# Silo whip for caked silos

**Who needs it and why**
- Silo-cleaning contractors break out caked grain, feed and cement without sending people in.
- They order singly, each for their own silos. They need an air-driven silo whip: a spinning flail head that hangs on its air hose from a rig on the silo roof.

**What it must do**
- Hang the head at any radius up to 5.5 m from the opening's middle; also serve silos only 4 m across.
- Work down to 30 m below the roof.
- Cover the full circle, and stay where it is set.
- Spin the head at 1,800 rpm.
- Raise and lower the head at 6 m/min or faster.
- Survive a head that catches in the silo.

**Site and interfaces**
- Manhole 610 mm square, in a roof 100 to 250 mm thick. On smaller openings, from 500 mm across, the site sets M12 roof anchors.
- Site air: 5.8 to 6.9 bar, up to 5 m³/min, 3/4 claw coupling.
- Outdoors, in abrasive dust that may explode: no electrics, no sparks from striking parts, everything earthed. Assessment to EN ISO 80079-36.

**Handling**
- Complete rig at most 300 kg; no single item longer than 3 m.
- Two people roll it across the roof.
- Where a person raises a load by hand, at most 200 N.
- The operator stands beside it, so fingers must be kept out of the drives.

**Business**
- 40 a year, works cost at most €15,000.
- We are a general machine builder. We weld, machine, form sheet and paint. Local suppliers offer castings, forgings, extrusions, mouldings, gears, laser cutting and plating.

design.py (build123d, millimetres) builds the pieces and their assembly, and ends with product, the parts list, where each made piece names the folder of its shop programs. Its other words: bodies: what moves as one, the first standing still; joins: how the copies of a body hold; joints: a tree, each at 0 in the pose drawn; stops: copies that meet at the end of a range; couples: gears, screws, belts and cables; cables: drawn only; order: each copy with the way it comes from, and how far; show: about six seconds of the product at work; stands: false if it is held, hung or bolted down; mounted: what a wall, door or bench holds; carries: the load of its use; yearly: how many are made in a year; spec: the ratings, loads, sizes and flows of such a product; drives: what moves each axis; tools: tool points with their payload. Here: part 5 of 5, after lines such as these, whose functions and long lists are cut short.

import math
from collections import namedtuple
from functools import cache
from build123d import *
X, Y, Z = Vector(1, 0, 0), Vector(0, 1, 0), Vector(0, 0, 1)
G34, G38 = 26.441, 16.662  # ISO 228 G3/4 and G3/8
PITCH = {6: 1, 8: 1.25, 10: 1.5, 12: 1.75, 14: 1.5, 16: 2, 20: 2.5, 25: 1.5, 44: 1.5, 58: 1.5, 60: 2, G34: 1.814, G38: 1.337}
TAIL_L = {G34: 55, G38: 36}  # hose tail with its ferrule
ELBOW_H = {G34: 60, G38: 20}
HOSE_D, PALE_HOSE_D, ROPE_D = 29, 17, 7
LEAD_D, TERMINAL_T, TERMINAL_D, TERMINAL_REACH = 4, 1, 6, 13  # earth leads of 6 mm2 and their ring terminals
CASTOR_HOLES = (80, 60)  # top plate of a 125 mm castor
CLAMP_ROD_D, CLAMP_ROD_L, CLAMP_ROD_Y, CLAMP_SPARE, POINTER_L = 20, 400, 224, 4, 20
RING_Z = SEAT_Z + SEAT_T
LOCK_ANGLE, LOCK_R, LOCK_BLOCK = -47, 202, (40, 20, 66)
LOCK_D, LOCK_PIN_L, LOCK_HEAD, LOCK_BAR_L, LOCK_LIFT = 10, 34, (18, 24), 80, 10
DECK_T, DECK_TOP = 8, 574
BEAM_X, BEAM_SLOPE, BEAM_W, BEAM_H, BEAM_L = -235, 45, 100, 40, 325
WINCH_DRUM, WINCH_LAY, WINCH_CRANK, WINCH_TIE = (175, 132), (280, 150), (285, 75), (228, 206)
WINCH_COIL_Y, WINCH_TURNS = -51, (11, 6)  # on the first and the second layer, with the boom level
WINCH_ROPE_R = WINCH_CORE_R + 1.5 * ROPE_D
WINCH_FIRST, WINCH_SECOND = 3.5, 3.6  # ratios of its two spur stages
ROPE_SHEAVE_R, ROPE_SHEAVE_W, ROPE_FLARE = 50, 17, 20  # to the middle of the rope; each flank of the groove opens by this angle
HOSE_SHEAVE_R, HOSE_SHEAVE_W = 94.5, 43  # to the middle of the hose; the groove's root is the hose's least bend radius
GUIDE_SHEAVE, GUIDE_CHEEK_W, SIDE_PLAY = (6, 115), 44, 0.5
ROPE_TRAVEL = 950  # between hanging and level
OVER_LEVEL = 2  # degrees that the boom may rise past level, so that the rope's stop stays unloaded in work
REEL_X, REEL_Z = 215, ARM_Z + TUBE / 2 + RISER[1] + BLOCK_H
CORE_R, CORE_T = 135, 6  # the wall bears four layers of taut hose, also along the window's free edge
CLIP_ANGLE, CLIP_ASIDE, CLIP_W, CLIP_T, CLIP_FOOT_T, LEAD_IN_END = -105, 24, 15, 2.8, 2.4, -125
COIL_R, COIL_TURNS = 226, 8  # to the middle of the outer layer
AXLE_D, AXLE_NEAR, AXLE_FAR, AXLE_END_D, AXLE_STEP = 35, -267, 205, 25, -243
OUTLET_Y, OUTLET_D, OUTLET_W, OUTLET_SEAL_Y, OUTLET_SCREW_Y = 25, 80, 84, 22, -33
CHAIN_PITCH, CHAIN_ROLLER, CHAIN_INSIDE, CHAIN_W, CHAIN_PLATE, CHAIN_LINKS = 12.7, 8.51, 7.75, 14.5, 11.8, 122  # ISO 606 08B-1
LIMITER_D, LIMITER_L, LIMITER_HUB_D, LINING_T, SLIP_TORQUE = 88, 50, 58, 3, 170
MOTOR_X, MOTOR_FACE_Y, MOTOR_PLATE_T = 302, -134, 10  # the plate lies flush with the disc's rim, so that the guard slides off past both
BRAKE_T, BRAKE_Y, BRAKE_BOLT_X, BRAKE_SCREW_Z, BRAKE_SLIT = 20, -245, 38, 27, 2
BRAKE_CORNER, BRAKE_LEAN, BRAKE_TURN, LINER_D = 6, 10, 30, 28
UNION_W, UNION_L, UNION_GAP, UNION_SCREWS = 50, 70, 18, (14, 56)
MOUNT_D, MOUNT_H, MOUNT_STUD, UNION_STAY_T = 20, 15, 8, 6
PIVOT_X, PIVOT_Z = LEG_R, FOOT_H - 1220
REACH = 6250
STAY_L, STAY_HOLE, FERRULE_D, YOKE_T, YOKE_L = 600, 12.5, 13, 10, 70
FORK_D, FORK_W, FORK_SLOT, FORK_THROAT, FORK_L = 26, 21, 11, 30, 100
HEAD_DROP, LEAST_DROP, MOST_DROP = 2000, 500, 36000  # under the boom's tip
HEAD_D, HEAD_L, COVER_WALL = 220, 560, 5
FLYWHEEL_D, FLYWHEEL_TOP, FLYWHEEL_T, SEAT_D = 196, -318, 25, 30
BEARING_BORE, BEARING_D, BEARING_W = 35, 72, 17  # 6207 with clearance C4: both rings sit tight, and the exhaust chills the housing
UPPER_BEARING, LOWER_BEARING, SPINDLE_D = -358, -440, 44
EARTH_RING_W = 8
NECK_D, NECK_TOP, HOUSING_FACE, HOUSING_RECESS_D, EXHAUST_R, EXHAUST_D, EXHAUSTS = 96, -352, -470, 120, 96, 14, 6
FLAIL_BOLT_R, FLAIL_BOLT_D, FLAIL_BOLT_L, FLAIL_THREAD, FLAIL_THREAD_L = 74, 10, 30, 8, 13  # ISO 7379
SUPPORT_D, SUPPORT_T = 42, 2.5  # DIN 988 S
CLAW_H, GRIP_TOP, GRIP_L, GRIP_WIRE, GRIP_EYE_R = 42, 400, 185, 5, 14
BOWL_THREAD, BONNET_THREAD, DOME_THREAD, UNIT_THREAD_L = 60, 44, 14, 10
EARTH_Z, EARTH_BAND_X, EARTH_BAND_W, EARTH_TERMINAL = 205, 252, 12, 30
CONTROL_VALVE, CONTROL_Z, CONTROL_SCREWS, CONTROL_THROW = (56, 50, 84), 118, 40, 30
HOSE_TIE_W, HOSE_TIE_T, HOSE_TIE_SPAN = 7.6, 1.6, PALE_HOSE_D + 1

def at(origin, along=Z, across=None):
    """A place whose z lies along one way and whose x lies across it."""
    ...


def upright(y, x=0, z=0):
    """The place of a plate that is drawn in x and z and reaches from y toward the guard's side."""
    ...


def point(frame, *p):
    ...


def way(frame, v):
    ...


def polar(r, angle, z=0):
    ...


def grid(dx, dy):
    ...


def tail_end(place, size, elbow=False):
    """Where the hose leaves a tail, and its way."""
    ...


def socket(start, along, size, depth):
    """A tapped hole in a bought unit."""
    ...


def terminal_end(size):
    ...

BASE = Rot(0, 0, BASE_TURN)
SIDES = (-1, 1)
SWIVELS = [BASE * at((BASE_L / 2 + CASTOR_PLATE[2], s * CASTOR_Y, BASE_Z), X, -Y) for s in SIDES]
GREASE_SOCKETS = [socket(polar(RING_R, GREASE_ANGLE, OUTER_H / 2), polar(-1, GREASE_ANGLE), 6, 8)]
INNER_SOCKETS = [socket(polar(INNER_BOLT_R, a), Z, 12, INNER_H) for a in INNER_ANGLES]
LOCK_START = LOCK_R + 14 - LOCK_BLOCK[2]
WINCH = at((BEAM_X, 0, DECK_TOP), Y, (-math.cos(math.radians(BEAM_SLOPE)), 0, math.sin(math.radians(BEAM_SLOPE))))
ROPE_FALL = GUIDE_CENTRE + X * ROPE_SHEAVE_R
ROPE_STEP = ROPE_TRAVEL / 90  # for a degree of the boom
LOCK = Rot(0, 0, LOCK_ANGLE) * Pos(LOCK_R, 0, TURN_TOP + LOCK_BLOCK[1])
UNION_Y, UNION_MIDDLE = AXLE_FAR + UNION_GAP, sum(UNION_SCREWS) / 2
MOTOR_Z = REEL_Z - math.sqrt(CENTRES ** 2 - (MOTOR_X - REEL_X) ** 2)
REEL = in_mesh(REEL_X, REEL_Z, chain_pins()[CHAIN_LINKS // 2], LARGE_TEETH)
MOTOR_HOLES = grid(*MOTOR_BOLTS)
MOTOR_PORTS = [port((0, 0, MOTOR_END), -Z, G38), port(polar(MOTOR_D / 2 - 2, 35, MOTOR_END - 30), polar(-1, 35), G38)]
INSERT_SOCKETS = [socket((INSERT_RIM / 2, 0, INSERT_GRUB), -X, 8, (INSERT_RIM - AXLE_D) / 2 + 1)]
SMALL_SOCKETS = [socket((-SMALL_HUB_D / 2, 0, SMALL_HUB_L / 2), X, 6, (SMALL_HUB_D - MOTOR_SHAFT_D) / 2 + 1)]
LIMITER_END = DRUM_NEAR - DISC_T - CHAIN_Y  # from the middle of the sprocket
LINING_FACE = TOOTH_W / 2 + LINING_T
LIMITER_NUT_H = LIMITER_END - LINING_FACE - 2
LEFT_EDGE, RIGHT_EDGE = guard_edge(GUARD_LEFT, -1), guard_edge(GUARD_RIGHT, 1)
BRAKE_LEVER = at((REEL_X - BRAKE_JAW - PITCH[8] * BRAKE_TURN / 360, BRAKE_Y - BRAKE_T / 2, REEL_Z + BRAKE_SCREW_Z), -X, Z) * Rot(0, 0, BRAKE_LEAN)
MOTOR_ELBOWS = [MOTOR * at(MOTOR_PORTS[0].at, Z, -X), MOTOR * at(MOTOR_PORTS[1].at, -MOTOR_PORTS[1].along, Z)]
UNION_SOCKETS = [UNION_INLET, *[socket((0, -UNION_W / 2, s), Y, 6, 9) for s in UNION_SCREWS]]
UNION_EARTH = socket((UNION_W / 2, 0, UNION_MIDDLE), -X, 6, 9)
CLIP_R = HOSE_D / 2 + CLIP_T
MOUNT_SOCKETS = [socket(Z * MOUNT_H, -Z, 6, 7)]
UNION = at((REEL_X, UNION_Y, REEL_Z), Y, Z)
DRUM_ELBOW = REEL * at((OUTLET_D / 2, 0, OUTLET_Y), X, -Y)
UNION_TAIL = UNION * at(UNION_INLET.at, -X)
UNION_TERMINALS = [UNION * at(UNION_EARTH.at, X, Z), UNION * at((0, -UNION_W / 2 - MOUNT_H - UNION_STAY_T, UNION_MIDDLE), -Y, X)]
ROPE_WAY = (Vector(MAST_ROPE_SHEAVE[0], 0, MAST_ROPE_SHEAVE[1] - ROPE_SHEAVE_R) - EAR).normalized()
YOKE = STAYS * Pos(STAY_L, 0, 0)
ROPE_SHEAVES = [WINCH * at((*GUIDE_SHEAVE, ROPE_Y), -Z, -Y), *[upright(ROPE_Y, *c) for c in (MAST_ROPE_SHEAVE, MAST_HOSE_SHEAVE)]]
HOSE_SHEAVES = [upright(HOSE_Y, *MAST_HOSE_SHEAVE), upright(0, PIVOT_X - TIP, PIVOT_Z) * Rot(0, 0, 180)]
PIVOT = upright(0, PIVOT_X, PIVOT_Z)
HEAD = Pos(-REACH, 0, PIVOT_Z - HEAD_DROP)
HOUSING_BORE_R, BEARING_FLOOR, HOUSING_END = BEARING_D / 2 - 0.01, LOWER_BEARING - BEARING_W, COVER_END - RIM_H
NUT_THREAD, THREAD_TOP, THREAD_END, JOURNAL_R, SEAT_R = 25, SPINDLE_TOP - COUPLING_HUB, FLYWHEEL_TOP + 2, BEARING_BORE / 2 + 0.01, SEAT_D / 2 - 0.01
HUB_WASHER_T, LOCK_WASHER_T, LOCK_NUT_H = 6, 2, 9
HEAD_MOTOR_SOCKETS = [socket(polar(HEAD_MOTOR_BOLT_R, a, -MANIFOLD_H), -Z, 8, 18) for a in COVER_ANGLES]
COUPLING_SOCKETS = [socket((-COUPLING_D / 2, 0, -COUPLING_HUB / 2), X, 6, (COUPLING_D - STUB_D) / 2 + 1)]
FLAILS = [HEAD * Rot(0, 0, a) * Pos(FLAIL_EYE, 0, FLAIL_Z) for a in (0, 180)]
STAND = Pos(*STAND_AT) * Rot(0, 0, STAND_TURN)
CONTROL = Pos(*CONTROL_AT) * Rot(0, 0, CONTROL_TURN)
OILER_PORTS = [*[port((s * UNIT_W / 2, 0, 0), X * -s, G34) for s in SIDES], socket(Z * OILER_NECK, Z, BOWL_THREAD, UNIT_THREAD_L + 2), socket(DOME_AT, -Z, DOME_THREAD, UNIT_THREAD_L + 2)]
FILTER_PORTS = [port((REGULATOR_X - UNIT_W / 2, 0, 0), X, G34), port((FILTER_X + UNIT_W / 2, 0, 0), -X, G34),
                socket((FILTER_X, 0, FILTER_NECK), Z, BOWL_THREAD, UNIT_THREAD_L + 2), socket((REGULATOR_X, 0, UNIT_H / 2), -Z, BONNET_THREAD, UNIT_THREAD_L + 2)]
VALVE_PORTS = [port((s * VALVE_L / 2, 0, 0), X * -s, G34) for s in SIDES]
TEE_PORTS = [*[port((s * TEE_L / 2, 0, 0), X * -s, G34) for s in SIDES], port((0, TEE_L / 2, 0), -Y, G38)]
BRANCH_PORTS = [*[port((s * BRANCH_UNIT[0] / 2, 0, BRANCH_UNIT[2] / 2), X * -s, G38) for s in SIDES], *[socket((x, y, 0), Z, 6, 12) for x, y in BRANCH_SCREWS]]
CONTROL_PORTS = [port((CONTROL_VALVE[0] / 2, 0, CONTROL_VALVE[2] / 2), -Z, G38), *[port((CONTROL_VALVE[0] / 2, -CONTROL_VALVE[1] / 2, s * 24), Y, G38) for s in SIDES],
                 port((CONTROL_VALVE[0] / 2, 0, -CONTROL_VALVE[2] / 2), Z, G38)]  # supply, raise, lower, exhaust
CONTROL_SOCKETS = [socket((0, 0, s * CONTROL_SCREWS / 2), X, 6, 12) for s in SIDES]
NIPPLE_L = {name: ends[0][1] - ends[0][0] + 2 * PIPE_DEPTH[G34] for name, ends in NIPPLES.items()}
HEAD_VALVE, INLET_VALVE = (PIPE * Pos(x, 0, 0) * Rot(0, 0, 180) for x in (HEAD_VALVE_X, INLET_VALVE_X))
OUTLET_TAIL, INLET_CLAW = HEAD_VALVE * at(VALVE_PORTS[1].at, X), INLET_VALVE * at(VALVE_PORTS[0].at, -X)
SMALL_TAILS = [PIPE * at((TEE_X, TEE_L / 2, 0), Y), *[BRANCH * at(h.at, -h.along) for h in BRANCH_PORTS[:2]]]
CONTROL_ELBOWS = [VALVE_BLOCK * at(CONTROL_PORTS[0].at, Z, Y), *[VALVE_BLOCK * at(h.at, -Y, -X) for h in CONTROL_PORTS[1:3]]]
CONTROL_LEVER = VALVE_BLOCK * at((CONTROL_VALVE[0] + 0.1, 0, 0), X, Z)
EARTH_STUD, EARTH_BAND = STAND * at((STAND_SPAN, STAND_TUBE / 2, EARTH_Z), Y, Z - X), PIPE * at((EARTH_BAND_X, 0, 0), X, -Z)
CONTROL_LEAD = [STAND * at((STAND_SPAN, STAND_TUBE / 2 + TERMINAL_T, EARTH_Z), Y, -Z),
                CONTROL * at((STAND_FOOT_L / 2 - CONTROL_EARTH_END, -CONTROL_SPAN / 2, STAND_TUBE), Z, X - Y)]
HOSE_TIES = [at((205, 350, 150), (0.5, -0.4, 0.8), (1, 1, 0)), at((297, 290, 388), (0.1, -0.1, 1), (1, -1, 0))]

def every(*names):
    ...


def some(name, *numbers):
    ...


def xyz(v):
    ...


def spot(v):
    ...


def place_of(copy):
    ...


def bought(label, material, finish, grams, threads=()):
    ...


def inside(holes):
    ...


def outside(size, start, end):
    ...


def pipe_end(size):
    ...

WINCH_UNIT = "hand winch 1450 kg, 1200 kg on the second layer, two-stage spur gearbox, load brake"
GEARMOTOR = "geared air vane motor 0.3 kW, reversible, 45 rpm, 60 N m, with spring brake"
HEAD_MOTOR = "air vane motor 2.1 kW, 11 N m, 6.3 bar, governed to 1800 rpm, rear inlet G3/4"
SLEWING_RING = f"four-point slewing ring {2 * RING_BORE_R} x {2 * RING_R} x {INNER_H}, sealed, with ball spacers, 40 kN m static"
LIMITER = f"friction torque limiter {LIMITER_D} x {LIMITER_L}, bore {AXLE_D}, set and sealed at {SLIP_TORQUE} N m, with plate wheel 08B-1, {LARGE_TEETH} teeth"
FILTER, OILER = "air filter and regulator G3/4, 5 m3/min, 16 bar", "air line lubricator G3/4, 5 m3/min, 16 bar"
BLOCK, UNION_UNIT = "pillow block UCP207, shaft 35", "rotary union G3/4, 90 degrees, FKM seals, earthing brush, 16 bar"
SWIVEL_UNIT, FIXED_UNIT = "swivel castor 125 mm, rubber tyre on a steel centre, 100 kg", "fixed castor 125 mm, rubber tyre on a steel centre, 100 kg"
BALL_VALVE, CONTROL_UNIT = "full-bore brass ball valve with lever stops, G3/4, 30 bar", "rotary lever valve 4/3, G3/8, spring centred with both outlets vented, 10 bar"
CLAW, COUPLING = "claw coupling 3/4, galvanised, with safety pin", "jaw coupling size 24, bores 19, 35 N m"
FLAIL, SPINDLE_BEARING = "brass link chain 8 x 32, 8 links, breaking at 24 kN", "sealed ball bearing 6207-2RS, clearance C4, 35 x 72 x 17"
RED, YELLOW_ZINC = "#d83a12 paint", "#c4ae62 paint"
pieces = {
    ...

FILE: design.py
    "Outer ring": bought(SLEWING_RING, "alloy steel 42CrMo4", "steel", 10300, inside(GREASE_SOCKETS)),
    "Inner ring": bought(SLEWING_RING, "alloy steel 42CrMo4", "steel", 9000, inside(INNER_SOCKETS)),
    "Ring seal": bought(SLEWING_RING, "rubber NBR", "black rubber", 22),
    "Grease nipple": bought("grease nipple DIN 71412 A M6", "steel", "zinc steel", 3, outside(6, 0, -5.5)),
    "Swivel castor": bought(SWIVEL_UNIT, "steel", "zinc steel", 304),
    "Swivel fork": bought(SWIVEL_UNIT, "steel", "zinc steel", 430),
    "Swivel wheel": bought(SWIVEL_UNIT, "steel", "zinc steel", 190),
    "Swivel tyre": bought(SWIVEL_UNIT, "rubber", "black rubber", 330),
    "Fixed castor": bought(FIXED_UNIT, "steel", "zinc steel", 357),
    "Fixed wheel": bought(FIXED_UNIT, "steel", "zinc steel", 190),
    "Fixed tyre": bought(FIXED_UNIT, "rubber", "black rubber", 330),
    "Slew lock": bought(f"T-handle drop pin {LOCK_D} x {LOCK_PIN_L} with its chain, zinc-plated", "steel", "zinc steel", 95),
    "Winch frame": bought(WINCH_UNIT, "steel", YELLOW_ZINC, 3000),
    "Winch guard": bought(WINCH_UNIT, "steel", "zinc steel", 120),
    "Winch lever": bought(WINCH_UNIT, "steel", RED, 130),
    "Winch pawl": bought(WINCH_UNIT, "steel", RED, 60),
    "Winch drum": bought(WINCH_UNIT, "steel", "#8f7d42 paint", 2500),
    "Winch lay shaft": bought(WINCH_UNIT, "steel", "blackened steel", 1200),
    "Winch crank": bought(WINCH_UNIT, "steel", "zinc steel", 750),
    "Crank grip": bought(WINCH_UNIT, "PP", "black plastic", 60),
    "Rope coil": bought("galvanised wire rope 7 mm, compacted strands, 1960 N/mm2, 9 m, breaking at 40 kN", "steel", "zinc steel", 1900),
    "Rope stop": bought("wedge stop button for 7 mm rope, holding 20 kN", "stainless steel 316", "stainless steel", 68),
    "Rope fork": bought("swaged fork terminal for 7 mm rope, 12 mm pin, zinc-plated, holding 37 kN", "steel", "zinc steel", 145),
    "Stay": bought(f"stainless rope stay 6 x {STAY_L} with swaged forks", "stainless steel 316", "stainless steel", 360),
    "Bush": bought("flanged solid bronze bush 20 x 26 x 20, flange 32 x 3, with graphite plugs, 50 MPa", "phosphor bronze", "bronze", 42),
    "Guide pin": bought("clevis pin ISO2341 B 20 x 50, zinc-plated", "steel", "zinc steel", 148),
    "Mast pin": bought("clevis pin ISO2341 B 20 x 110, zinc-plated", "steel", "zinc steel", 296),
    "Tip pin": bought("clevis pin ISO2341 B 20 x 80, zinc-plated", "steel", "zinc steel", 222),
    "Pivot pin": bought("clevis pin ISO2341 B 20 x 90, zinc-plated", "steel", "zinc steel", 247),
    "Boom pin": bought("clevis pin ISO2341 B 16 x 95, zinc-plated", "steel", "zinc steel", 165),
    "Keeper pin": bought("clevis pin ISO2341 B 16 x 80, zinc-plated", "steel", "zinc steel", 141),
    "Stay pin": bought("clevis pin ISO2341 B 12 x 30, stainless", "stainless steel 316", "stainless steel", 35),
    "Stay clip": {**bought("R-clip 2.5 mm, DIN11024, stainless", "stainless spring steel 301", "stainless steel", 4), "flexible": True},
    "Large clip": {**bought("R-clip 4 mm, DIN11024, zinc-plated", "spring steel", "zinc steel", 18), "flexible": True},
    "Small clip": {**bought("R-clip 3 mm, DIN11024, zinc-plated", "spring steel", "zinc steel", 8), "flexible": True},
    "Pillow block": bought(BLOCK, "cast iron", "#4a4f48 paint", 1384),
    "Pillow block ring": bought(BLOCK, "bearing steel 100Cr6", "steel", 216, inside(INSERT_SOCKETS)),
    "Clamp lever": bought("adjustable tension lever M8 x 40 with ball knob, lifting to index", "steel", "blackened steel", 150, outside(8, 0, -40)),
    "Clamp liner": bought(f"wrapped bronze bush {AXLE_END_D} x {LINER_D} x {BRAKE_T}", "phosphor bronze", "bronze", 21),
    "Reel gearmotor": bought(GEARMOTOR, "steel", "#1f6fa8 paint", 5200),
    "Reel motor cap": bought(GEARMOTOR, "aluminium", "aluminium", 600, inside(MOTOR_PORTS)),
    "Reel motor shaft": bought(GEARMOTOR, "steel", "steel", 240),
    "Exhaust bag": bought("exhaust muffler sock with its clip", "felt", "#b9b7b4 plastic", 120),
    "Small sprocket": bought("sprocket 08B-1, 15 teeth, bore 20, keyway 6", "steel C45", "steel", 330, inside(SMALL_SOCKETS)),
    "Large sprocket": bought(LIMITER, "steel C45", "steel", 4000),
    "Torque limiter": bought(LIMITER, "steel", "blackened steel", 900, outside(LIMITER_HUB_D, LIMITER_END, LINING_FACE - 2)),
    "Limiter nut": bought(LIMITER, "steel", "blackened steel", 400, inside([socket((0, 0, 0), Z, LIMITER_HUB_D, LIMITER_NUT_H)])),
    "Friction lining": bought(LIMITER, "phenolic laminate", "#5a4632 plastic", 18),
    "Roller chain": bought(f"roller chain 08B-1, simplex, {CHAIN_LINKS} pitches", "steel", "blackened steel", 1085),
    "Small key": bought("parallel key DIN6885 A 6 x 6 x 25", "steel C45", "steel", 7),
    "Spindle key": bought("parallel key DIN6885 A 8 x 7 x 36", "steel C45", "steel", 15),
    "Axle key": bought("parallel key DIN6885 A 10 x 8 x 100", "steel C45", "steel", 61),
    "Hose coil": bought("high-flex air hose 19 x 29, two compact wire braids, least bend radius 80, electrically continuous, 46 m", "rubber", "black rubber", 41000),
    "Hose clip": bought("rubber-lined hose clip for 29 mm, band 15 wide, one M6 screw", "steel", "zinc steel", 22),
    "Hose tie": bought("cable tie 7.6 wide, UV-stabilised", "PA6", "black plastic", 3),
    "Small terminal": bought("crimped ring terminal for 6 mm2, M6", "copper", "tin", 2),
    "Large terminal": bought("crimped ring terminal for 6 mm2, M8", "copper", "tin", 2.5),
    "Earth band": bought("earthing band clamp for 3/4 pipe, with screw terminal", "stainless steel 304", "stainless steel", 30),
    "Union body": bought(UNION_UNIT, "brass", "nickel", 900, inside([*UNION_SOCKETS, UNION_EARTH])),
    "Union rotor": bought(UNION_UNIT, "steel", "steel", 200, pipe_end(G34)),
    "Union mount": bought("rubber-metal mount 20 x 15, M6 stud and M6 hole", "steel", "black rubber", 16, outside(6, 0, -MOUNT_STUD) + inside(MOUNT_SOCKETS)),
    "Hose tail": bought("swivel hose tail G3/4, 19 mm, with crimp ferrule", "brass", "brass", 170, pipe_end(G34)),
    "Hose elbow": bought("long hose tail elbow R3/4, 19 mm, with swivel nut and crimp ferrule", "brass", "brass", 340, pipe_end(G34)),
    "Small hose tail": bought("swivel hose tail G3/8, 10 mm, with crimp ferrule", "brass", "nickel", 50, pipe_end(G38)),
    "Small hose elbow": bought("hose tail elbow R3/8, 10 mm, with swivel nut and crimp ferrule", "brass", "nickel", 75, pipe_end(G38)),
    "Head motor": bought(HEAD_MOTOR, "cast iron", "grey paint", 5800, inside(HEAD_MOTOR_SOCKETS)),
    "Head rotor": bought(HEAD_MOTOR, "steel", "steel", 3200),
    "Coupling hub": bought(COUPLING, "aluminium", "aluminium", 200, inside(COUPLING_SOCKETS)),
    "Coupling spider": bought(COUPLING, "TPU", "#d8a020 plastic", 15),
    "Bearing outer": bought(SPINDLE_BEARING, "bearing steel 100Cr6", "steel", 190),
    "Bearing inner": bought(SPINDLE_BEARING, "bearing steel 100Cr6", "steel", 100),
    "Lip seal": bought("shaft seal 35 x 52 x 7", "rubber NBR", "black rubber", 12),
    "Earthing ring": bought(f"shaft earthing ring {SPINDLE_D} x {BEARING_D} x {EARTH_RING_W}, conductive fibre brush, press fit", "aluminium", "aluminium", 55),
    "Lock washer": bought("hardened washer 25 x 42 x 2", "steel", "steel", 12),
    "Support ring": bought(f"support ring DIN 988 S {SEAT_D} x {SUPPORT_D} x {SUPPORT_T}, hardened", "spring steel", "steel", 13),
    "Flail bolt": bought(f"shoulder screw {FLAIL_BOLT_D} x {FLAIL_BOLT_L}, M{FLAIL_THREAD}, ISO 7379, 12.9", "steel", "blackened steel", 32.7, outside(FLAIL_THREAD, -2.8, -FLAIL_THREAD_L)),
    "Lock nut": bought("self-locking slotted nut KMK5, M25 x 1.5", "steel", "steel", 40, inside([socket((0, 0, 0), Z, NUT_THREAD, LOCK_NUT_H)])),
    "Eye bolt": bought("eye bolt DIN580 M12, 340 kg, zinc-plated", "steel", "zinc steel", 163, outside(12, 0, -20.5)),
    "Claw nipple": bought(CLAW, "cast iron", "zinc steel", 200, pipe_end(G34)),
    "Claw tail": bought(CLAW, "cast iron", "zinc steel", 240),
    "Hose grip": bought("woven wire hose grip for 29 mm, two eyes", "stainless steel 316", "stainless steel", 300),
    "Flail link": bought(FLAIL, "brass", "brass", 44),
    "Flail chain": bought(FLAIL, "brass", "brass", 308),
    "Pipe clamp": bought("pipe clamp DIN 3015 for 3/4 pipe", "PP", "#2f5a3c plastic", 25),
    **{name: bought(f"barrel nipple G3/4 x {length}", "steel", "zinc steel", round(2 * length), outside(G34, 0, 15) + outside(G34, length, length - 15))
       for name, length in NIPPLE_L.items()},
    "Lubricator": bought(OILER, "aluminium", RED, 750, inside(OILER_PORTS)),
    "Sight dome": bought(OILER, "PC", "clear", 6, outside(DOME_THREAD, 0, -UNIT_THREAD_L)),
    "Oil bowl": bought(OILER, "aluminium", "black paint", 200, outside(BOWL_THREAD, 0, UNIT_THREAD_L)),
    "Filter regulator": bought(FILTER, "aluminium", RED, 1600, inside(FILTER_PORTS)),
    "Filter bowl": bought(FILTER, "aluminium", "black paint", 200, outside(BOWL_THREAD, 0, UNIT_THREAD_L)),
    "Regulator bonnet": bought(FILTER, "PA6-GF30", "black plastic", 220, outside(BONNET_THREAD, 0, -UNIT_THREAD_L)),
    "Ball valve": bought(BALL_VALVE, "brass", "brass", 230, inside(VALVE_PORTS)),
    "Valve handle": bought(BALL_VALVE, "steel", "#2c3f96 paint", 100),
    "Branch tee": bought("reducing tee G3/4 - G3/8 - G3/4", "brass", "brass", 210, inside(TEE_PORTS)),
    "Branch unit": bought("air filter, regulator and lubricator G3/8, 16 bar", "aluminium", "#a8321e paint", 650, inside(BRANCH_PORTS)),
    "Control valve": bought(CONTROL_UNIT, "aluminium", "aluminium", 650, inside(CONTROL_PORTS + CONTROL_SOCKETS)),
    "Silencer": bought("sintered exhaust silencer G3/8", "sintered bronze", "bronze", 30, pipe_end(G38)),
    "Control lever": bought(CONTROL_UNIT, "steel", "black plastic", 160),
}
pieces["Spindle"]["threads"] = outside(NUT_THREAD, THREAD_TOP, THREAD_END)
pieces["Flail pin"]["set"] = True

BASE_FRAME = every("Base rail", "Rail sleeve", "Cross member", "End member", "Anchor sleeve", "Rail pad", "Cross pad", "Bearing seat")
TRIPOD = every("Turn plate", "Tripod post", "Tripod stub", "Tripod header", "Deck", "Deck knee", "Column lug", "Column tongue", "Column flange", "Column sleeve", "Column", "Column bolt",
               "Column nut", "Grab loop", "Lock block", "Winch beam", "Guide cheek", "Keeper", "Stop block")
REEL_FRAME = every("Side tube", "Cross tube", "Frame stub", "Near post", "Far post", "Near arm", "Far arm", "Long brace", "Short brace", "Bearing riser", "Brake pad",
                   "Motor plate", "Union stay", "Bolt sleeve", "Guard sleeve") + some("Castor plate", 3, 4)
MAST = every("Mast flange", "Rear leg", "Front leg", "Side leg", "Mast rung", "Mast cheek", "Near upper diagonal", "Far upper diagonal", "Near lower diagonal",
             "Far lower diagonal", "Mast doubler", "Mast strut", "Mast foot", "Cheek block", "Cheek tie", "Hose keeper", "Keeper screw")
WINCH_FIXED = every("Winch frame", "Winch guard", "Winch lever", "Winch pawl")
SHEAVE_BODIES = {"guide sheave": ["Rope sheave-1", "Bush-1"], "mast rope sheave": ["Rope sheave-2", "Bush-2"], "deflector sheave": ["Rope sheave-3", "Bush-3"],
                 "mast hose sheave": ["Hose sheave-1", "Bush-4", "Bush-5"], "tip sheave": ["Hose sheave-2", "Bush-6", "Bush-7"]}
PIVOT_BUSHES, LIMITER_PARTS = some("Bush", 8, 9), every("Torque limiter", "Friction lining", "Large sprocket", "Limiter nut")

bodies = {
    "base": BASE_FRAME,
    "turret": TRIPOD + REEL_FRAME + MAST + WINCH_FIXED + PIVOT_BUSHES + every(
        "Inner ring", "Inner ring washer", "Turn plate bolt", "Mast bolt", "Winch bolt", "Winch nut", "Frame bolt", "Frame nut", "Pillow block", "Block washer",
        "Block bolt", "Axle clamp", "Clamp liner", "Clamp washer", "Clamp bolt", "Reel gearmotor", "Reel motor cap", "Exhaust bag", "Motor nut bar", "Motor washer", "Motor screw",
        "Roller chain", "Lower guard", "Upper guard", "Lower skirt", "Upper skirt", "Guard lap", "Guard nut bar", "Short guard screw", "Long guard screw", "Union body", "Union mount",
        "Union screw", "Small terminal", "Terminal screw", "Fixed castor", "Guide pin", "Mast pin", "Sheave spacer", "Hose tie")
    + some("Castor screw", *range(9, 17)) + some("Large clip", 1, 2, 3) + some("Small hose elbow", 1, 2) + ["Hose tail-1"],
    "boom": every("End plate", "End sleeve", "Foot cheek", "Long boom tube", "Short boom tube", "Boom sleeve", "Hanger cheek", "Hose horn", "Bridge wing", "Stay", "Yoke", "Rope fork",
                  "Stay pin", "Stay clip", "Pivot pin", "Boom pin", "Tip pin", "Keeper pin", "Small clip") + some("Large clip", 4, 5),
    "reel": LIMITER_PARTS + every("Reel axle", "Axle key", "Axle O-ring", "Outlet collar", "Collar screw", "Hose elbow", "Reel core", "Reel hub", "Reel disc", "Hub screw", "Tie rod",
                                  "Tie nut", "Hose coil", "Hose clip", "Clip screw", "Clip nut", "Near spacer", "Far spacer", "Pillow block ring", "Block grub screw", "Union rotor"),
    "reel motor": ["Reel motor shaft-1", "Small sprocket-1", "Small key-1", "Grub screw-1"],
    "head": every("Manifold", "Head cover", "Bearing housing", "Seal cap", "Lip seal", "Cap screw", "Cover screw", "Head motor", "Inlet O-ring", "Head motor bolt", "Eye bolt",
                  "Hose grip", "Bearing outer", "Earthing ring") + ["Claw nipple-1", "Claw tail-1"],
    "spindle": every("Spindle", "Head rotor", "Bearing inner", "Flywheel", "Lock washer", "Lock nut", "Spindle key", "Coupling hub", "Coupling spider", "Flail hub", "Hub washer",
                     "Support ring", "Hub bolt", "Flail bolt") + some("Small key", 2, 3) + some("Grub screw", 2, 3),
    **{f"flail link {k}": [f"Flail link-{k}"] for k in (1, 2)},
    **{f"flail {k}": [f"Flail chain-{k}"] for k in (1, 2)},
    **{f"flail block {k}": [f"Flail block-{k}", f"Flail pin-{k}"] for k in (1, 2)},
    "winch drum": every("Winch drum", "Rope coil"),
    "winch lay shaft": every("Winch lay shaft"),
    "winch crank": every("Winch crank", "Crank grip"),
    "rope stop": every("Rope stop"),
    **SHEAVE_BODIES,
    "slew lock": every("Slew lock"),
    "clamp lever": every("Clamp lever"),
    "head valve": ["Valve handle-1"],
    "inlet valve": ["Valve handle-2"],
    "control lever": every("Control lever"),
    **{f"swivel fork {k}": [f"Swivel fork-{k}"] for k in (1, 2)},
    **{f"{kind.lower()} wheel {k}": [f"{kind} wheel-{k}", f"{kind} tyre-{k}"] for kind in ("Swivel", "Fixed") for k in (1, 2)},
}


def joint(name, on, moves, place, kind="hinge", **more):
    return {"name": name, "type": kind, "on": on, "moves": moves, "at": spot(place.position), "axis": xyz(way(place, Z)), **more}


DRUM_RATIO = ROPE_STEP / math.radians(WINCH_ROPE_R)  # turns of the drum to one of the boom
CRANK_RATIO = DRUM_RATIO * WINCH_FIRST * WINCH_SECOND
joints = [
    joint("slew", "base", "turret", Pos(0, 0, RING_Z), after={"slew lock": LOCK_LIFT}, holds_by=["Slew lock-1", "Index ring-1"]),
    joint("lift", "turret", "boom", at(PIVOT.position, Y), range=[-90, OVER_LEVEL]),
    joint("reel", "turret", "reel", upright(0, REEL_X, REEL_Z)),
    joint("reel motor", "turret", "reel motor", upright(MOTOR_FACE_Y, MOTOR_X, MOTOR_Z)),
    joint("hoist", "boom", "head", at((-REACH, 0, PIVOT_Z), -Z), "cord", range=[LEAST_DROP - HEAD_DROP, MOST_DROP - HEAD_DROP]),
    joint("spin", "head", "spindle", HEAD * at((0, 0, UPPER_BEARING), -Z)),
    *[joint(f"flail link {k}", "spindle", f"flail link {k}", place_of(f"Flail bolt-{k}"), slack=True) for k in (1, 2)],
    *[joint(f"flail {k}", f"flail link {k}", f"flail {k}", p * at((0, 0, 0), -Y), range=[0, 90], slack=True) for k, p in enumerate(FLAILS, 1)],
    *[joint(f"flail block {k}", f"flail {k}", f"flail block {k}", place_of(f"Flail pin-{k}"), slack=True) for k in (1, 2)],
    joint("winch crank", "turret", "winch crank", WINCH * Pos(*WINCH_CRANK), range=[-OVER_LEVEL * CRANK_RATIO, 90 * CRANK_RATIO], holds_by=["Winch frame-1", "Winch crank-1"]),
    *[joint(name, "turret", name, WINCH * Pos(*c)) for name, c in (("winch lay shaft", WINCH_LAY), ("winch drum", WINCH_DRUM))],
    joint("rope stop", "turret", "rope stop", at(ROPE_FALL, -Z), "cord", range=[-OVER_LEVEL * ROPE_STEP, ROPE_TRAVEL]),
    *[joint(name, "boom" if name == "tip sheave" else "turret", name, place_of(copies[0])) for name, copies in SHEAVE_BODIES.items()],
    joint("slew lock", "turret", "slew lock", LOCK, "slide", range=[0, LOCK_PIN_L - 2], comes_out=True),
    joint("clamp lever", "turret", "clamp lever", BRAKE_LEVER * Rot(180, 0, 0), "screw", pitch=PITCH[8], range=[0, BRAKE_TURN]),
    joint("head valve", "base", "head valve", HEAD_VALVE, range=[0, 90], holds_by=["Ball valve-1", "Valve handle-1"]),
    joint("inlet valve", "base", "inlet valve", INLET_VALVE, range=[-90, 0], holds_by=["Ball valve-2", "Valve handle-2"]),
    joint("control lever", "base", "control lever", CONTROL_LEVER, range=[-CONTROL_THROW, CONTROL_THROW], holds_by=["Control valve-1", "Control lever-1"]),
    *[joint(f"swivel fork {k}", "base", f"swivel fork {k}", place_of(f"Swivel fork-{k}"), slack=True) for k in (1, 2)],
    *[joint(f"swivel wheel {k}", f"swivel fork {k}", f"swivel wheel {k}", place_of(f"Swivel wheel-{k}")) for k in (1, 2)],
    *[joint(f"fixed wheel {k}", "turret", f"fixed wheel {k}", place_of(f"Fixed wheel-{k}")) for k in (1, 2)],
]

couples = [
    {"follows": "reel motor", "drive": "reel", "between": ["Small sprocket-1", "Large sprocket-1"], "belt": "Roller chain-1"},
    {"follows": "hoist", "drive": "reel", "ratio": round(math.radians(COIL_R), 3), "drum": "Hose coil-1"},
    {"follows": "winch lay shaft", "drive": "winch crank", "ratio": -1 / WINCH_FIRST, "between": ["Winch lay shaft-1", "Winch crank-1"], "unit": True},
    {"follows": "winch drum", "drive": "winch lay shaft", "ratio": -1 / WINCH_SECOND, "between": ["Winch drum-1", "Winch lay shaft-1"], "unit": True},
    # The rope leaves the top of the drum, so a positive turn pays it out
    {"follows": "lift", "drive": "winch drum", "ratio": -1 / DRUM_RATIO, "cable": True},  # the mean over the swing
    {"follows": "rope stop", "drive": "winch drum", "ratio": math.radians(WINCH_ROPE_R), "drum": "Rope coil-1"},
]


def join(how, first, *others):
    return [[first, other, how] for other in others]


def pairs(how, firsts, seconds):
    return [[a, b, how] for a, b in zip(firsts, seconds)]


DIAGONALS = every("Near upper diagonal", "Far upper diagonal", "Near lower diagonal", "Far lower diagonal")
RUNG_LEGS = [("Rear leg-1", "Side leg-2"), ("Rear leg-1", "Side leg-1"), ("Front leg-1", "Side leg-2"), ("Front leg-1", "Side leg-1")]
# All welds are TIG fillets; those round the sleeves in the hollow sections are dressed flush
joins = [
    *[j for member in every("Cross member", "End member") for j in join("weld", member, *every("Base rail"))],
    *pairs("weld", every("Rail pad", "Cross pad"), every("Base rail", "Cross member")),
    *pairs("weld", every("Rail sleeve"), 2 * every("Base rail")),
    *pairs("weld", every("Anchor sleeve"), some("End member", 1, 1, 2, 2)),
    *pairs("weld", every("Bolt sleeve"), 4 * every("Winch beam") + 2 * every("Side tube")),
    *pairs("weld", every("Guard sleeve"), 2 * every("Near arm") + 2 * every("Near post")),
    *join("weld", "Control post-1", *every("Control sleeve")),
    *join("weld", "Bearing seat-1", *every("Rail pad", "Cross pad")),
    *pairs("weld", every("Castor plate"), every("Base rail", "Near arm", "Far arm")),
    *join("weld", "End member-2", *some("Castor plate", 1, 2)),
    *pairs("press", every("Spring pin"), every("Clamp foot", "Clamp rod")),
    *pairs("press", some("Spring pin", 1, 2, 3, 4), every("Clamp rod")),
    *join("weld", "Turn plate-1", *every("Tripod post", "Column lug", "Lock block")),
    *join("weld", "Deck-1", *every("Tripod post", "Deck knee", "Column", "Winch beam", "Stop block")),
    *pairs("weld", every("Tripod stub"), some("Tripod post", 1, 3)),
    *pairs("weld", every("Tripod header"), every("Tripod stub")),
    *join("weld", "Tripod post-2", *every("Tripod header", "Deck knee")),
    *join("weld", "Column flange-1", "Column tongue-1", "Column sleeve-1"),
    *join("weld", "Column-1", "Column sleeve-1"),
    *pairs("weld", every("Grab loop"), every("Tripod post")),
    *join("weld", "Winch beam-1", *every("Guide cheek")),
    *join("weld", "Keeper-1", *every("Guide cheek")),
    *join("linked", "Rope coil-1", "Winch drum-1"),
    *join("weld", "Cross tube-1", *every("Side tube", "Frame stub", "Long brace", "Motor plate")),
    *join("weld", "Cross tube-2", *every("Frame stub", "Near post", "Far post", "Short brace", "Motor plate")),
    *pairs("weld", every("Short brace"), every("Side tube")),
    *join("weld", "Near arm-1", "Near post-1", "Long brace-1", "Bearing riser-1", "Brake pad-1"),
    *join("weld", "Far arm-1", "Far post-1", "Long brace-2", "Bearing riser-2", "Union stay-1"),
    *join("weld", "Lower guard-1", "Lower skirt-1", "Guard nut bar-1"),
    *join("weld", "Upper guard-1", "Upper skirt-1", *every("Guard lap")),
    *join("clamp", "Exhaust bag-1", "Reel motor cap-1"),
    *join("press", "Axle clamp-1", "Clamp liner-1"),
    *join("linked", "Hose coil-1", "Reel core-1"),
    *join("weld", "Mast flange-1", *every("Rear leg", "Front leg", "Side leg")),
    *[j for k, rung in enumerate(every("Mast rung")) for j in join("weld", rung, *RUNG_LEGS[k % 4])],
    *join("weld", "Cheek block-1", *every("Front leg", "Mast cheek")),
    *join("weld", "Cheek tie-1", *every("Mast cheek")),
    *join("weld", "Rear leg-1", *every("Mast doubler", "Mast foot")),
    *join("weld", "Mast foot-1", *every("Mast doubler")),
    *join("weld", "Mast strut-1", *every("Side leg")),
    *pairs("weld", DIAGONALS, every("Mast cheek", "Mast doubler")),
    *pairs("weld", DIAGONALS, 2 * every("Side leg")),
    *[j for copies in (*SHEAVE_BODIES.values(), ["Mast foot-1", *PIVOT_BUSHES]) for j in join("press", *copies)],
    *join("weld", "End plate-1", "End sleeve-1", *every("Foot cheek")),
    *join("weld", "End plate-2", "End sleeve-2", *every("Hanger cheek")),
    *pairs("weld", every("Hose horn"), every("Hanger cheek")),
    *join("weld", "Boom sleeve-2", *every("Bridge wing")),
    *join("press", "Spindle-1", *every("Bearing inner")),
    *join("press", "Bearing housing-1", *every("Bearing outer", "Earthing ring")),  # the housing is warmed, and the spindle drops in with its bearings
    *join("press", "Seal cap-1", "Lip seal-1"),
    *join("linked", "Hose grip-1", *every("Eye bolt")),
    *pairs("stake", every("Flail pin"), every("Flail block")),
    *join("weld", "Stand spine-1", *every("Stand foot")),
    *pairs("weld", 2 * every("Outlet post", "Inlet post"), every("Stand foot", "Stand shelf", "Post cap")),
    *join("weld", "Control spine-1", *every("Control foot"), "Control post-1"),
    *pairs("clamp", some("Pipe clamp", 3, 4), every("Long nipple", "Middle nipple")),
    *join("clamp", "Earth band-1", "Middle nipple-1"),
]


def put(copies, direction=None, travel=100):
    copies = [copies] if isinstance(copies, str) else copies
    return [{"put": copies, **({"from": xyz(Vector(direction).normalized()), "travel": travel} if direction is not None else {})}]


def fit(copies, own=Z, travel=100):
    """Steps for copies that each come along an axis of their own; those that come the same way share a step."""
    ways = {}
    for copy in copies:
        ways.setdefault(tuple(xyz(way(place_of(copy), own))), []).append(copy)
    return [step for direction, same in ways.items() for step in put(same, direction, travel)]


def led(copy, *moves):
    """A step for a copy that takes several straight moves, listed from its place outward."""
    return [{"put": [copy], "path": [xyz(move) for move in moves]}]


def ring_bolts(washers, bolts, rise):
    """Washers and bolts come in from the side, and then along the axis into the inner ring."""
    return [step for copy in washers + bolts for step in led(copy, Z * rise, Vector(place_of(copy).position.X, place_of(copy).position.Y) * 3)]


def group(name, *steps):
    return [{"group": name, "steps": [step for part in steps for step in part]}]


def wound(copy):
    return [{"put": [copy], "in_place": "wound"}]


def sheave_set(name, direction):
    wheel, *bushes = SHEAVE_BODIES[name]
    return group(name, put(wheel), fit(bushes, Z, 30)) + put("@" + name, direction, 200)


def pinned(pin, clip):
    return fit([pin], Z, 115) + fit([clip], -X, 80)


BASE_X, STAND_X, BEAM_UP = way(BASE, X), way(STAND, X), way(WINCH, Y)
order = [
    *put("Base rail-1"), *put(every("Cross member", "End member"), Z), *put("Base rail-2", Z), *put(every("Rail sleeve", "Anchor sleeve"), Z),
    *put(every("Rail pad", "Cross pad"), Z), *put("Bearing seat-1", Z),
    *put(some("Castor plate", 1, 2), BASE_X),
    *put(every("Base foot"), -Z), *put(every("Foot washer"), Z), *put(every("Foot bolt"), Z),
    *[step for k in (1, 2) for step in put([f"Swivel {part}-{k}" for part in ("castor", "fork", "wheel", "tyre")], BASE_X)],
    *[step for copy, (p, y) in zip(every("Castor screw"), [(p, y) for p in SWIVELS for _, y in grid(*CASTOR_HOLES)]) for step in led(copy, BASE_X * 17, way(p, Y) * 3 * y)],
    *fit(every("Clamp strap"), X, 120), *put(every("Rod washer"), Z, 20),
    *[step for k in (1, 2, 3, 4) for step in group(f"clamp rod {k}", put(f"Clamp rod-{k}"), put(f"Rod nut-{k}", -Z, CLAMP_ROD_L), fit([f"Spring pin-{k + 4}"], -Z, 30))
      + put(f"@clamp rod {k}", Z, CLAMP_ROD_L)],
    *put(every("Clamp foot"), -Z, 230), *fit(some("Spring pin", 1, 2, 3, 4), Z, 50),
    *put(every("Outer ring", "Inner ring", "Ring seal"), Z), *fit(every("Grease nipple"), Z, 20), *put("Index ring-1", Z, 20), *put(every("Outer ring bolt"), Z, 70),
    *group("mast", put("Mast flange-1"), put(every("Rear leg", "Front leg", "Side leg"), -Z), *[put(some("Mast rung", *ks), -Z, 100) for ks in ((1, 2, 3, 4), (5, 6, 7, 8), (9, 10))],
           put("Mast strut-1", -Z, 150), put(every("Mast foot", "Cheek block"), -Z), *[put([f"Mast cheek-{k}", f"Mast doubler-{k}"], Y * s, 40) for k, s in zip((1, 2), SIDES)],
           put("Cheek tie-1", -X, 220), put(DIAGONALS[:2], -X, 200), put(DIAGONALS[2:], X, 200), fit(PIVOT_BUSHES, Z, 30),
           sheave_set("mast rope sheave", -X), put("Sheave spacer-1", -X), pinned("Mast pin-1", "Large clip-2"),
           sheave_set("mast hose sheave", -X), sheave_set("deflector sheave", -X), pinned("Mast pin-2", "Large clip-3"),
           put("Hose keeper-1", X, 40), fit(every("Keeper screw"), Z, 35)),
    *put("@mast", -Z, 300), *ring_bolts(some("Inner ring washer", *range(9, 17)), every("Mast bolt"), -150),
    *group("tripod", put("Turn plate-1"), put(every("Tripod post", "Column lug", "Lock block"), Z),
           group("column", put("Column flange-1"), put("Column tongue-1", -Z), put("Column sleeve-1", Z), put("Column-1", Z, 150)), put("@column", Z),
           put(every("Tripod stub"), Z), put(every("Tripod header"), Z), put("Deck-1", Z), put("Deck knee-1", -X),
           fit(every("Grab loop"), Z, 50), put("Winch beam-1", Z), put(some("Bolt sleeve", 1, 2, 3, 4), -BEAM_UP, 60),
           put("Stop block-1", Z, 40), put(every("Guide cheek"), BEAM_UP), put("Keeper-1", BEAM_UP)),
    *put("@tripod", Z), *ring_bolts(some("Inner ring washer", *range(1, 9)), every("Turn plate bolt"), 70),
    *led("Column bolt-1", -Y * 90.5, X * 300), *put("Column nut-1", Y, 100), *put("Slew lock-1", Z, 60),
    *sheave_set("guide sheave", way(WINCH, X)), *pinned("Guide pin-1", "Large clip-1"),
    *put(WINCH_FIXED + every("Winch drum", "Winch lay shaft", "Winch crank", "Crank grip"), BEAM_UP),
    *put(some("Winch nut", 1, 2), way(WINCH, Y * 0.3 - X), 40), *put(some("Winch nut", 3, 4), way(WINCH, X), 80), *fit(every("Winch bolt"), Z, 80),
    *wound("Rope coil-1"), *put("Rope stop-1", -Z, 60),
    *group("reel frame", put("Cross tube-1"), put(every("Side tube"), -X), put(some("Bolt sleeve", 5, 6, 7, 8), -Z, 60), put(every("Frame stub"), Z),
           put("Cross tube-2", Z), put(every("Near post", "Far post"), Z),
           put(every("Near arm", "Far arm"), Z), put(every("Short brace"), -X), put(every("Long brace"), X), put(every("Bearing riser"), Z), put("Brake pad-1", -Y),
           put(every("Guard sleeve"), -Y, 80), put("Union stay-1", Y), put("Motor plate-1", X), put(some("Castor plate", 3, 4), X)),
    *put("@reel frame", Z), *put(some("Frame nut", 1, 3), -Y, 60), *put(some("Frame nut", 2, 4), Y, 60), *fit(every("Frame bolt"), Z, 80),
    *[step for k in (1, 2) for step in put([f"Fixed {part}-{k}" for part in ("castor", "wheel", "tyre")], X)], *fit(some("Castor screw", *range(9, 17)), Z, 30),
    *group("gearmotor", put(every("Reel gearmotor", "Reel motor cap", "Reel motor shaft")), fit(["Small key-1"], Z, 20), fit(some("Small hose elbow", 1, 2), Z, 30)),
    *put("@gearmotor", Y, 100), *put(every("Motor nut bar"), -Y, 20),
    *[step for name in ("Motor washer", "Motor screw") for copy, (rise, _) in zip(every(name), MOTOR_HOLES) for step in led(copy, Y * 40, Z * 2 * rise, X * 400)],
    *put("Small sprocket-1", -Y, 50), *fit(["Grub screw-1"], Z, 25), *put("Exhaust bag-1", -Z, 30),
    *group("drum", put("Reel axle-1"), [{"put": every("Axle O-ring"), "in_place": "opened"}], put("Outlet collar-1", Y, 250), fit(every("Collar screw", "Hose elbow"), Z, 30),
           fit(every("Axle key"), Z, 20), put("Reel core-1", Y, 400), fit(every("Hose clip"), Z, 20), fit(every("Clip screw"), Z, 40), fit(every("Clip nut"), Z, 20),
           *[group(f"drum end {k}", put(f"Reel hub-{k}"), put(f"Reel disc-{k}", Y * s, 30), fit(some("Hub screw", *range(6 * k - 5, 6 * k + 1)), Z, 30))
             + put(f"@drum end {k}", Y * s, 220) for k, s in zip((1, 2), SIDES)],
           put(every("Tie rod"), Y, 300), fit(every("Tie nut"), Z, 30), put(LIMITER_PARTS, -Y, 160), put("Near spacer-1", -Y, 120), put("Far spacer-1", Y, 120),
           *[put([f"Pillow block-{k}", f"Pillow block ring-{k}"], Y * s, 100) for k, s in zip((1, 2), SIDES)], fit(every("Block grub screw"), Z, 20)),
    *put("@drum", Z, 400), *put(every("Block washer"), Z, 20), *put(every("Block bolt"), Z, 60),
    {"put": ["Roller chain-1"], "in_place": "threaded"},
    *group("lower guard", put("Lower guard-1"), put(every("Lower skirt", "Guard nut bar"), Y, 50)), *put("@lower guard", (-LEFT_EDGE[2].X, 0, -LEFT_EDGE[2].Y), 500),

    *group("upper guard", put("Upper guard-1"), put(every("Upper skirt", "Guard lap"), Y, 50)), *put("@upper guard", Z, 420),
    *put(every("Short guard screw", "Long guard screw"), -Y, 70),
    *group("axle clamp", put("Axle clamp-1"), put("Clamp liner-1", -Y, 30)), *put("@axle clamp", -Y, 40),
    *put(every("Clamp washer"), -Y, 20), *put(every("Clamp bolt"), -Y, 50), *put("Clamp lever-1", -X, 60),
    *group("union", put(every("Union body", "Union rotor")), fit(every("Union mount"), Z, 20)), *put("@union", Y, 100), *fit(every("Union screw"), Z, 30), *put("Hose tail-1", -Z, 30),
    *fit(every("Small terminal"), Z, 10), *fit(every("Terminal screw"), Z, 20), *wound("Hose coil-1"),
    *group("boom foot", put("End plate-1"), put("End sleeve-1", -X), put(every("Foot cheek"), X)), *put("@boom foot", -X, 150),
    *pinned("Pivot pin-1", "Large clip-5"),
    *put("Long boom tube-1", -X, 220), *put("Boom sleeve-1", -X, 170), *put("Long boom tube-2", -X, 170),
    *group("boom coupling", put("Boom sleeve-2"), fit(every("Bridge wing"), X, 40)), *put("@boom coupling", -X, 170), *put("Short boom tube-1", -X, 170),
    *group("hanger", put("End plate-2"), put("End sleeve-2", X), put(every("Hanger cheek"), -X), put(every("Hose horn"), Z),
           sheave_set("tip sheave", -X), pinned("Tip pin-1", "Large clip-4")),
    *put("@hanger", -X, 220), *fit(every("Boom pin", "Keeper pin"), Z, 110), *fit(every("Small clip"), -X, 70),
    *put(every("Stay"), ROPE_WAY, 60), *put("Yoke-1", ROPE_WAY, 60), *put("Rope fork-1", ROPE_WAY, 60), *fit(every("Stay pin"), Z, 40), *fit(every("Stay clip"), -X, 40),
    *group("head",
           group("spindle", put("Spindle-1"), put("Earthing ring-1", Z, 160), put(["Bearing outer-1", "Bearing inner-1"], Z, 120), put(["Bearing outer-2", "Bearing inner-2"], -Z, 110), fit(["Spindle key-1"], Z, 20)),
           put("Bearing housing-1"), put("@spindle", -Z, 230),
           group("seal cap", put("Seal cap-1"), put("Lip seal-1", Z, 30)), put("@seal cap", -Z, 90), put(every("Cap screw"), -Z, 40),
           put("Support ring-1", -Z, 60), fit(["Spindle key-2", "Small key-2"], Z, 20), put("Flywheel-1", Z, 100), put("Lock washer-1", Z, 60), put("Lock nut-1", Z, 60),
           put("Coupling hub-1", Z, 40), fit(["Grub screw-2"], Z, 30), put("Coupling spider-1", Z, 30),
           put("Head cover-1", Z, 250), fit(some("Cover screw", 5, 6, 7, 8), Z, 30),
           group("motor", put("Manifold-1"), put("Inlet O-ring-1", -Z, 40), put(every("Head motor", "Head rotor"), -Z, 60), put(every("Head motor bolt", "Eye bolt"), Z, 90),
                 fit(["Small key-3"], Z, 20), put("Coupling hub-2", -Z, 40), fit(["Grub screw-3"], Z, 30)),
           put("@motor", Z, 230), fit(some("Cover screw", 1, 2, 3, 4), Z, 30), put(["Claw nipple-1", "Claw tail-1"], Z, 30),
           put("Flail hub-1", -Z, 60), put("Hub washer-1", -Z, 50), put("Hub bolt-1", -Z, 70),
           *[put([f"Flail link-{k + 1}", f"Flail chain-{k + 1}"], way(p, X), 60) for k, p in enumerate(FLAILS)], put(every("Flail bolt"), -Z, 80),
           put(every("Flail block"), -Z, 50), fit(every("Flail pin"), Z, 40)),
    *put("@head", -Z, 200), {"put": ["Hose grip-1"], "in_place": "threaded"},
    *group("air stand", put("Stand spine-1"), put(every("Stand foot"), Z, 50), put(every("Outlet post", "Inlet post"), Z), put(every("Stand shelf", "Post cap"), Z),
           put(some("Pipe clamp", 1, 2), Z, 30),
           group("air line", put(every("Filter regulator", "Filter bowl", "Regulator bonnet")), put("Long nipple-1", -STAND_X, 30),
                 put(every("Lubricator", "Oil bowl", "Sight dome"), -STAND_X, 30), put("Close nipple-1", -STAND_X, 30), put(["Ball valve-1", "Valve handle-1"], -STAND_X, 30),
                 put("Hose tail-2", -STAND_X, 30), put("Middle nipple-1", STAND_X, 30), put("Earth band-1", STAND_X, 80), put("Branch tee-1", STAND_X, 30),
                 put("Close nipple-2", STAND_X, 30), put(["Ball valve-2", "Valve handle-2"], STAND_X, 30), put(["Claw nipple-2", "Claw tail-2"], STAND_X, 30)),
           put("@air line", Z, 300), put(some("Pipe clamp", 3, 4), Z, 40), put(every("Pipe clamp screw"), Z, 70), put("Branch unit-1", Z, 80), put(every("Branch screw"), -Z, 30),
           fit(every("Small hose tail"), Z, 30), fit(["Large terminal-1"], Z, 10), fit(["Large terminal-2"], Z, 10), fit(every("Earth bolt"), Z, 60), fit(every("Earth nut"), Z, 30)),
    *put("@air stand", Z, 100),
    *group("control stand", put("Control spine-1"), put(every("Control foot"), Z, 50), put("Control post-1", Z), fit(every("Control sleeve"), Z, 40),
           put(every("Control valve", "Control lever"), way(CONTROL, X), 30),
           fit(every("Control screw"), Z, 50), fit(["Large terminal-3"], Z, 10), fit(every("Control earth screw"), Z, 20), fit(some("Small hose elbow", 3, 4, 5) + every("Silencer"), Z, 20)),
    *put("@control stand", Z, 100), {"put": every("Hose tie"), "in_place": "tied"},
]


def stop(body, place, direction):
    return [body, spot(place), xyz(Vector(direction).normalized())]


def leaves(body, place, size, elbow=False):
    return stop(body, *tail_end(place, size, elbow))


def enters(body, place, size, elbow=False):
    end, out = tail_end(place, size, elbow)
    return stop(body, end, -out)


def over(body, sheave_at, r, *angles, clockwise=True):
    """Points on a sheave, at angles seen from the guard's side."""
    rays = [Vector(polar(1, a).X, 0, polar(1, a).Y) for a in angles]
    return [stop(body, sheave_at.position + ray * r, Y.cross(ray) * (1 if clockwise else -1)) for ray in rays]


def tied(side):
    """One of the two pale hoses in their ties."""
    return [stop("turret", point(tie, side * HOSE_TIE_SPAN / 2, 0, 0), way(tie, Z)) for tie in HOSE_TIES]


def crimped(body, terminal, size, out=1):
    return stop(body, point(terminal, terminal_end(size)), way(terminal, X) * out)


def on_drum(p, heading):
    return stop("reel", point(REEL, p + Z * OUTLET_Y), way(REEL, polar(1, heading)))


def cable(d, finish, *through):
    return {"d": d, "finish": finish, "through": list(through)}


PALE, EARTH_LEAD, FLOOR, PALE_FLOOR = "#a9b0c4 plastic", "#8fae2a plastic", HOSE_D / 2, PALE_HOSE_D / 2
CLAW_END, FIRST_R, ELBOW_END = 2 * CLAW_H + 24, CORE_R + HOSE_D / 2, Vector(OUTLET_D / 2 + ELBOW_H[G34], -TAIL_L[G34])
LEAD_IN_R = (FIRST_R ** 2 - ELBOW_END.length ** 2) / (2 * (FIRST_R - ELBOW_END.X))  # one arc from the elbow to the first layer
DRUM_SPAN = Vector(WINCH_DRUM) - Vector(GUIDE_SHEAVE)
ROPE_LEAVES = math.degrees(math.atan2(DRUM_SPAN.Y, DRUM_SPAN.X) + math.acos((ROPE_SHEAVE_R - WINCH_ROPE_R) / DRUM_SPAN.length))
# No electrics: one air supply, 5.8 to 6.9 bar and 2.8 to 5 m3/min, comes in at the inlet valve, which stops both motors.
# Head motor, 2.8 m3/min: filter, regulator, lubricator, head valve, feed hose, rotary union, axle, elbow, main hose, claw coupling.
# Reel motor and its brake, 0.5 m3/min: tee, branch unit, lever valve, and one pale hose for each direction. The silencer vents both, and the brake closes.
# Static: the site's earth goes on the stand's stud and on a foot bolt. One lead bonds the stud to the air line, one the control stand to the stud, and one the union to the reel frame, mast and boom.
cables = [
    cable(HOSE_D, "black rubber", stop("turret", (REEL_X - COIL_R, -27, REEL_Z), -Z), stop("turret", (-20, -20, DECK_TOP), (-0.02, 0.02, -1)),
          *over("turret", HOSE_SHEAVES[0], HOSE_SHEAVE_R, 0, -45, -87), *over("boom", HOSE_SHEAVES[1], HOSE_SHEAVE_R, 93, 135, 180, clockwise=False),
          stop("head", point(HEAD, 0, 0, CLAW_END), -Z)),
    cable(HOSE_D, "black rubber", leaves("reel", DRUM_ELBOW, G34, True), *[on_drum(ELBOW_END - X * LEAD_IN_R + polar(LEAD_IN_R, a), a - 90) for a in (-35, -70)],
          *[on_drum(polar(CORE_R + CLIP_R + 0.1, a), a - 90) for a in (CLIP_ANGLE, LEAD_IN_END)]),
    cable(HOSE_D, "black rubber", leaves("base", OUTLET_TAIL, G34), stop("base", (330, 400, 330), (-0.7, 0.5, -0.5)), stop("base", (170, 640, 70), (-0.5, 0.7, -0.4)),
          stop("base", (30, 900, FLOOR), (-0.6, 0.8, 0)), stop("base", (-250, 1040, FLOOR), (-1, -0.1, 0)), stop("base", (-455, 790, FLOOR), (-0.1, -1, 0)),
          stop("base", (-330, 460, FLOOR), (0.8, -0.6, 0)), stop("base", (-70, 370, 150), (0.4, -0.2, 1)), stop("turret", (20, 290, 620), (0.2, -0.1, 1)),
          enters("turret", UNION_TAIL, G34)),
    cable(HOSE_D, "black rubber", stop("base", point(INLET_CLAW, 0, 0, CLAW_END), STAND_X), stop("base", point(STAND, 800, 0, 200), STAND_X - Z),
          stop("base", point(STAND, 1100, 0, FLOOR), STAND_X)),
    cable(PALE_HOSE_D, PALE, leaves("base", SMALL_TAILS[0], G38), stop("base", point(STAND, 390, 150, 375), way(STAND, (0.3, 1, 0.3))),
          stop("base", point(STAND, 300, 230, 395), -STAND_X), enters("base", SMALL_TAILS[2], G38)),
    cable(PALE_HOSE_D, PALE, leaves("base", SMALL_TAILS[1], G38), stop("base", (520, 600, 270), (-0.8, 0.4, -0.4)), stop("base", (350, 690, 200), (-1, -0.2, -0.2)),
          enters("base", CONTROL_ELBOWS[0], G38, True)),
    cable(PALE_HOSE_D, PALE, leaves("base", CONTROL_ELBOWS[1], G38, True), stop("base", (190, 430, 30), (-1, 0, -0.3)), stop("base", (40, 580, PALE_FLOOR), (-0.2, 1, 0)),
          stop("base", (170, 860, PALE_FLOOR), (1, 0, 0)), stop("base", (225, 700, 40), (-0.1, -1, 0.3)), stop("base", (185, 500, 60), (0, -1, 0.2)),
          *tied(1), enters("turret", MOTOR_ELBOWS[0], G38, True)),
    cable(PALE_HOSE_D, PALE, leaves("base", CONTROL_ELBOWS[2], G38, True), stop("base", (170, 440, 150), (-1, 0.1, -0.2)), stop("base", (-20, 640, PALE_FLOOR), (-0.6, 0.6, 0)),
          stop("base", (-150, 560, PALE_FLOOR), (0, -1, 0)), stop("base", (60, 400, 30), (1, -0.2, 0.3)), *tied(-1),
          stop("turret", (302, 310, 660), Z), enters("turret", MOTOR_ELBOWS[1], G38, True)),
    cable(ROPE_D, "zinc steel",
          stop("winch drum", point(WINCH, Vector(WINCH_DRUM) + polar(WINCH_ROPE_R, ROPE_LEAVES, WINCH_COIL_Y + (WINCH_TURNS[1] - 0.5) * ROPE_D)), way(WINCH, polar(1, ROPE_LEAVES + 90))),
          *over("turret", ROPE_SHEAVES[0], ROPE_SHEAVE_R, 180 - BEAM_SLOPE - ROPE_LEAVES, 0), stop("rope stop", place_of("Rope stop-1").position, -Z),
          *over("turret", ROPE_SHEAVES[1], ROPE_SHEAVE_R, 0, -42, -83), stop("boom", point(YOKE, YOKE_L + FORK_L, 0, 0), -ROPE_WAY)),
    cable(LEAD_D, EARTH_LEAD, crimped("base", EARTH_STUD, 8), stop("base", point(STAND, EARTH_BAND_X - 4, 10, EARTH_Z + 65), Z),
          stop("base", point(EARTH_BAND, EARTH_TERMINAL, 0, 0), Z)),
    cable(LEAD_D, EARTH_LEAD, crimped("base", CONTROL_LEAD[0], 8), stop("base", point(STAND, 255, 75, 60), way(STAND, (-0.3, 0.7, -0.6))),
          stop("base", point(STAND, 190, 150, LEAD_D / 2), -STAND_X), stop("base", point(STAND, -150, 152, LEAD_D / 2), -STAND_X), crimped("base", CONTROL_LEAD[1], 8, -1)),
    cable(LEAD_D, EARTH_LEAD, crimped("turret", UNION_TERMINALS[0], 6), stop("turret", point(UNION, 55, -20, UNION_L + 20), Z - X),
          stop("turret", point(UNION, 70, -48, UNION_MIDDLE + 25), -Y), crimped("turret", UNION_TERMINALS[1], 6, -1)),
    cable(3, "zinc steel", stop("slew lock", point(LOCK, LOCK_HEAD[0] / 2, 0, 6), way(LOCK, X)), stop("turret", point(LOCK, 45, 8, -40), -Z),
          stop("turret", point(LOCK, 45, -4, -75), way(LOCK, -Y)), stop("turret", point(LOCK, 45, -16, -45), Z),
          stop("turret", point(LOCK, LOCK_START + LOCK_BLOCK[2] - LOCK_R, -12, -LOCK_BLOCK[1] / 2), way(LOCK, -X))),
]

product = {
    "name": "Pneumatic silo whip with hose reel",
    "yearly": 40,
    "pieces": pieces,
    "bodies": bodies,
    "joins": joins,
    "joints": joints,
    "couples": couples,
    "stops": [{"joint": "lift", "at": -90, "between": ["End plate-1", "Mast foot-1"]}, {"joint": "lift", "at": OVER_LEVEL, "between": ["Rope stop-1", "Stop block-1"]},
              {"joint": "slew lock", "at": 0, "between": ["Slew lock-1", "Lock block-1"]}],
    # Through its chain the gearmotor gives 285 N m, and 425 at a stall; the torque limiter passes no more than its setting
    "drives": [{"joint": "reel", "by": ["Reel gearmotor-1", "Reel motor shaft-1"], "rated": SLIP_TORQUE, "peak": SLIP_TORQUE, "speed": 53, "brake": True},
               {"joint": "spin", "by": ["Head motor-1", "Head rotor-1"], "rated": 11, "peak": 16, "speed": 10800, "brake": False}],
    "tools": [{"on": "Flail hub-1", "at": spot(point(HEAD, 0, 0, -HEAD_L)), "payload_kg": 2.7}],
    "cables": cables,
    "order": order,
    "show": [
        {"move": {"slew lock": LOCK_LIFT + 2, "head valve": 90}, "seconds": 0.4},
        {"move": {"spin": 720, "flail 1": 85, "flail 2": 85, "control lever": -25}, "seconds": 0.8},
        {"move": {"spin": 2160, "slew": 60, "reel": -370}, "seconds": 1.6, "steady": True},
        {"move": {"spin": 3600, "slew": 10, "winch crank": 15 * CRANK_RATIO, "control lever": 0}, "seconds": 1.6, "steady": True},
        {"move": {"spin": 5040, "slew": -42, "winch crank": 0, "reel": 0, "control lever": 25}, "seconds": 1.7, "steady": True},
        {"move": {"spin": 5400, "slew lock": 0, "control lever": 0}, "seconds": 0.4, "steady": True},
    ],
    "stands": False,
    # The clamps grip the roof's edge between base and clamp feet; the two stands only rest on the roof
    "mounted": every("Base foot", "Clamp foot", "Stand foot", "Control foot"),
    "carries": [{"on": every("Hanger cheek"), "newtons": 700}],  # head, flails and 36 m of hanging hose, through the tip sheave's pin
    "spec": {
        "grams": 272000,
        "mates": [["Ball valve-2", "G3/4"], ["Manifold-1", "G3/4"]],
        "loads": [{"joint": "reel", "newton_metres": 160}, {"joint": "spin", "newton_metres": 16}, {"in": "Reel axle-1", "bar": 6.9}, {"in": "Manifold-1", "bar": 6.9}],
        "flows": [{"of": "air", "bar": 6.9, "in": spot(point(INLET_CLAW, 0, 0, CLAW_END - 5)), "out": spot(point(OUTLET_TAIL, 0, 0, TAIL_L[G34] - 5)),
                   "open": {"head valve": 90}, "shut": {"head valve": 0}, "bore": 18},
                  {"of": "air", "bar": 6.9, "in": spot(point(UNION_TAIL, 0, 0, TAIL_L[G34] - 5)), "out": spot(point(DRUM_ELBOW, TAIL_L[G34] - 5, 0, ELBOW_H[G34])), "bore": 18},
                  {"of": "air", "bar": 6.9, "in": spot(point(HEAD, 0, 0, CLAW_END - 5)), "out": spot(point(HEAD, EXHAUST_R, 0, HOUSING_END + 5)), "bore": 7}],
    },
}
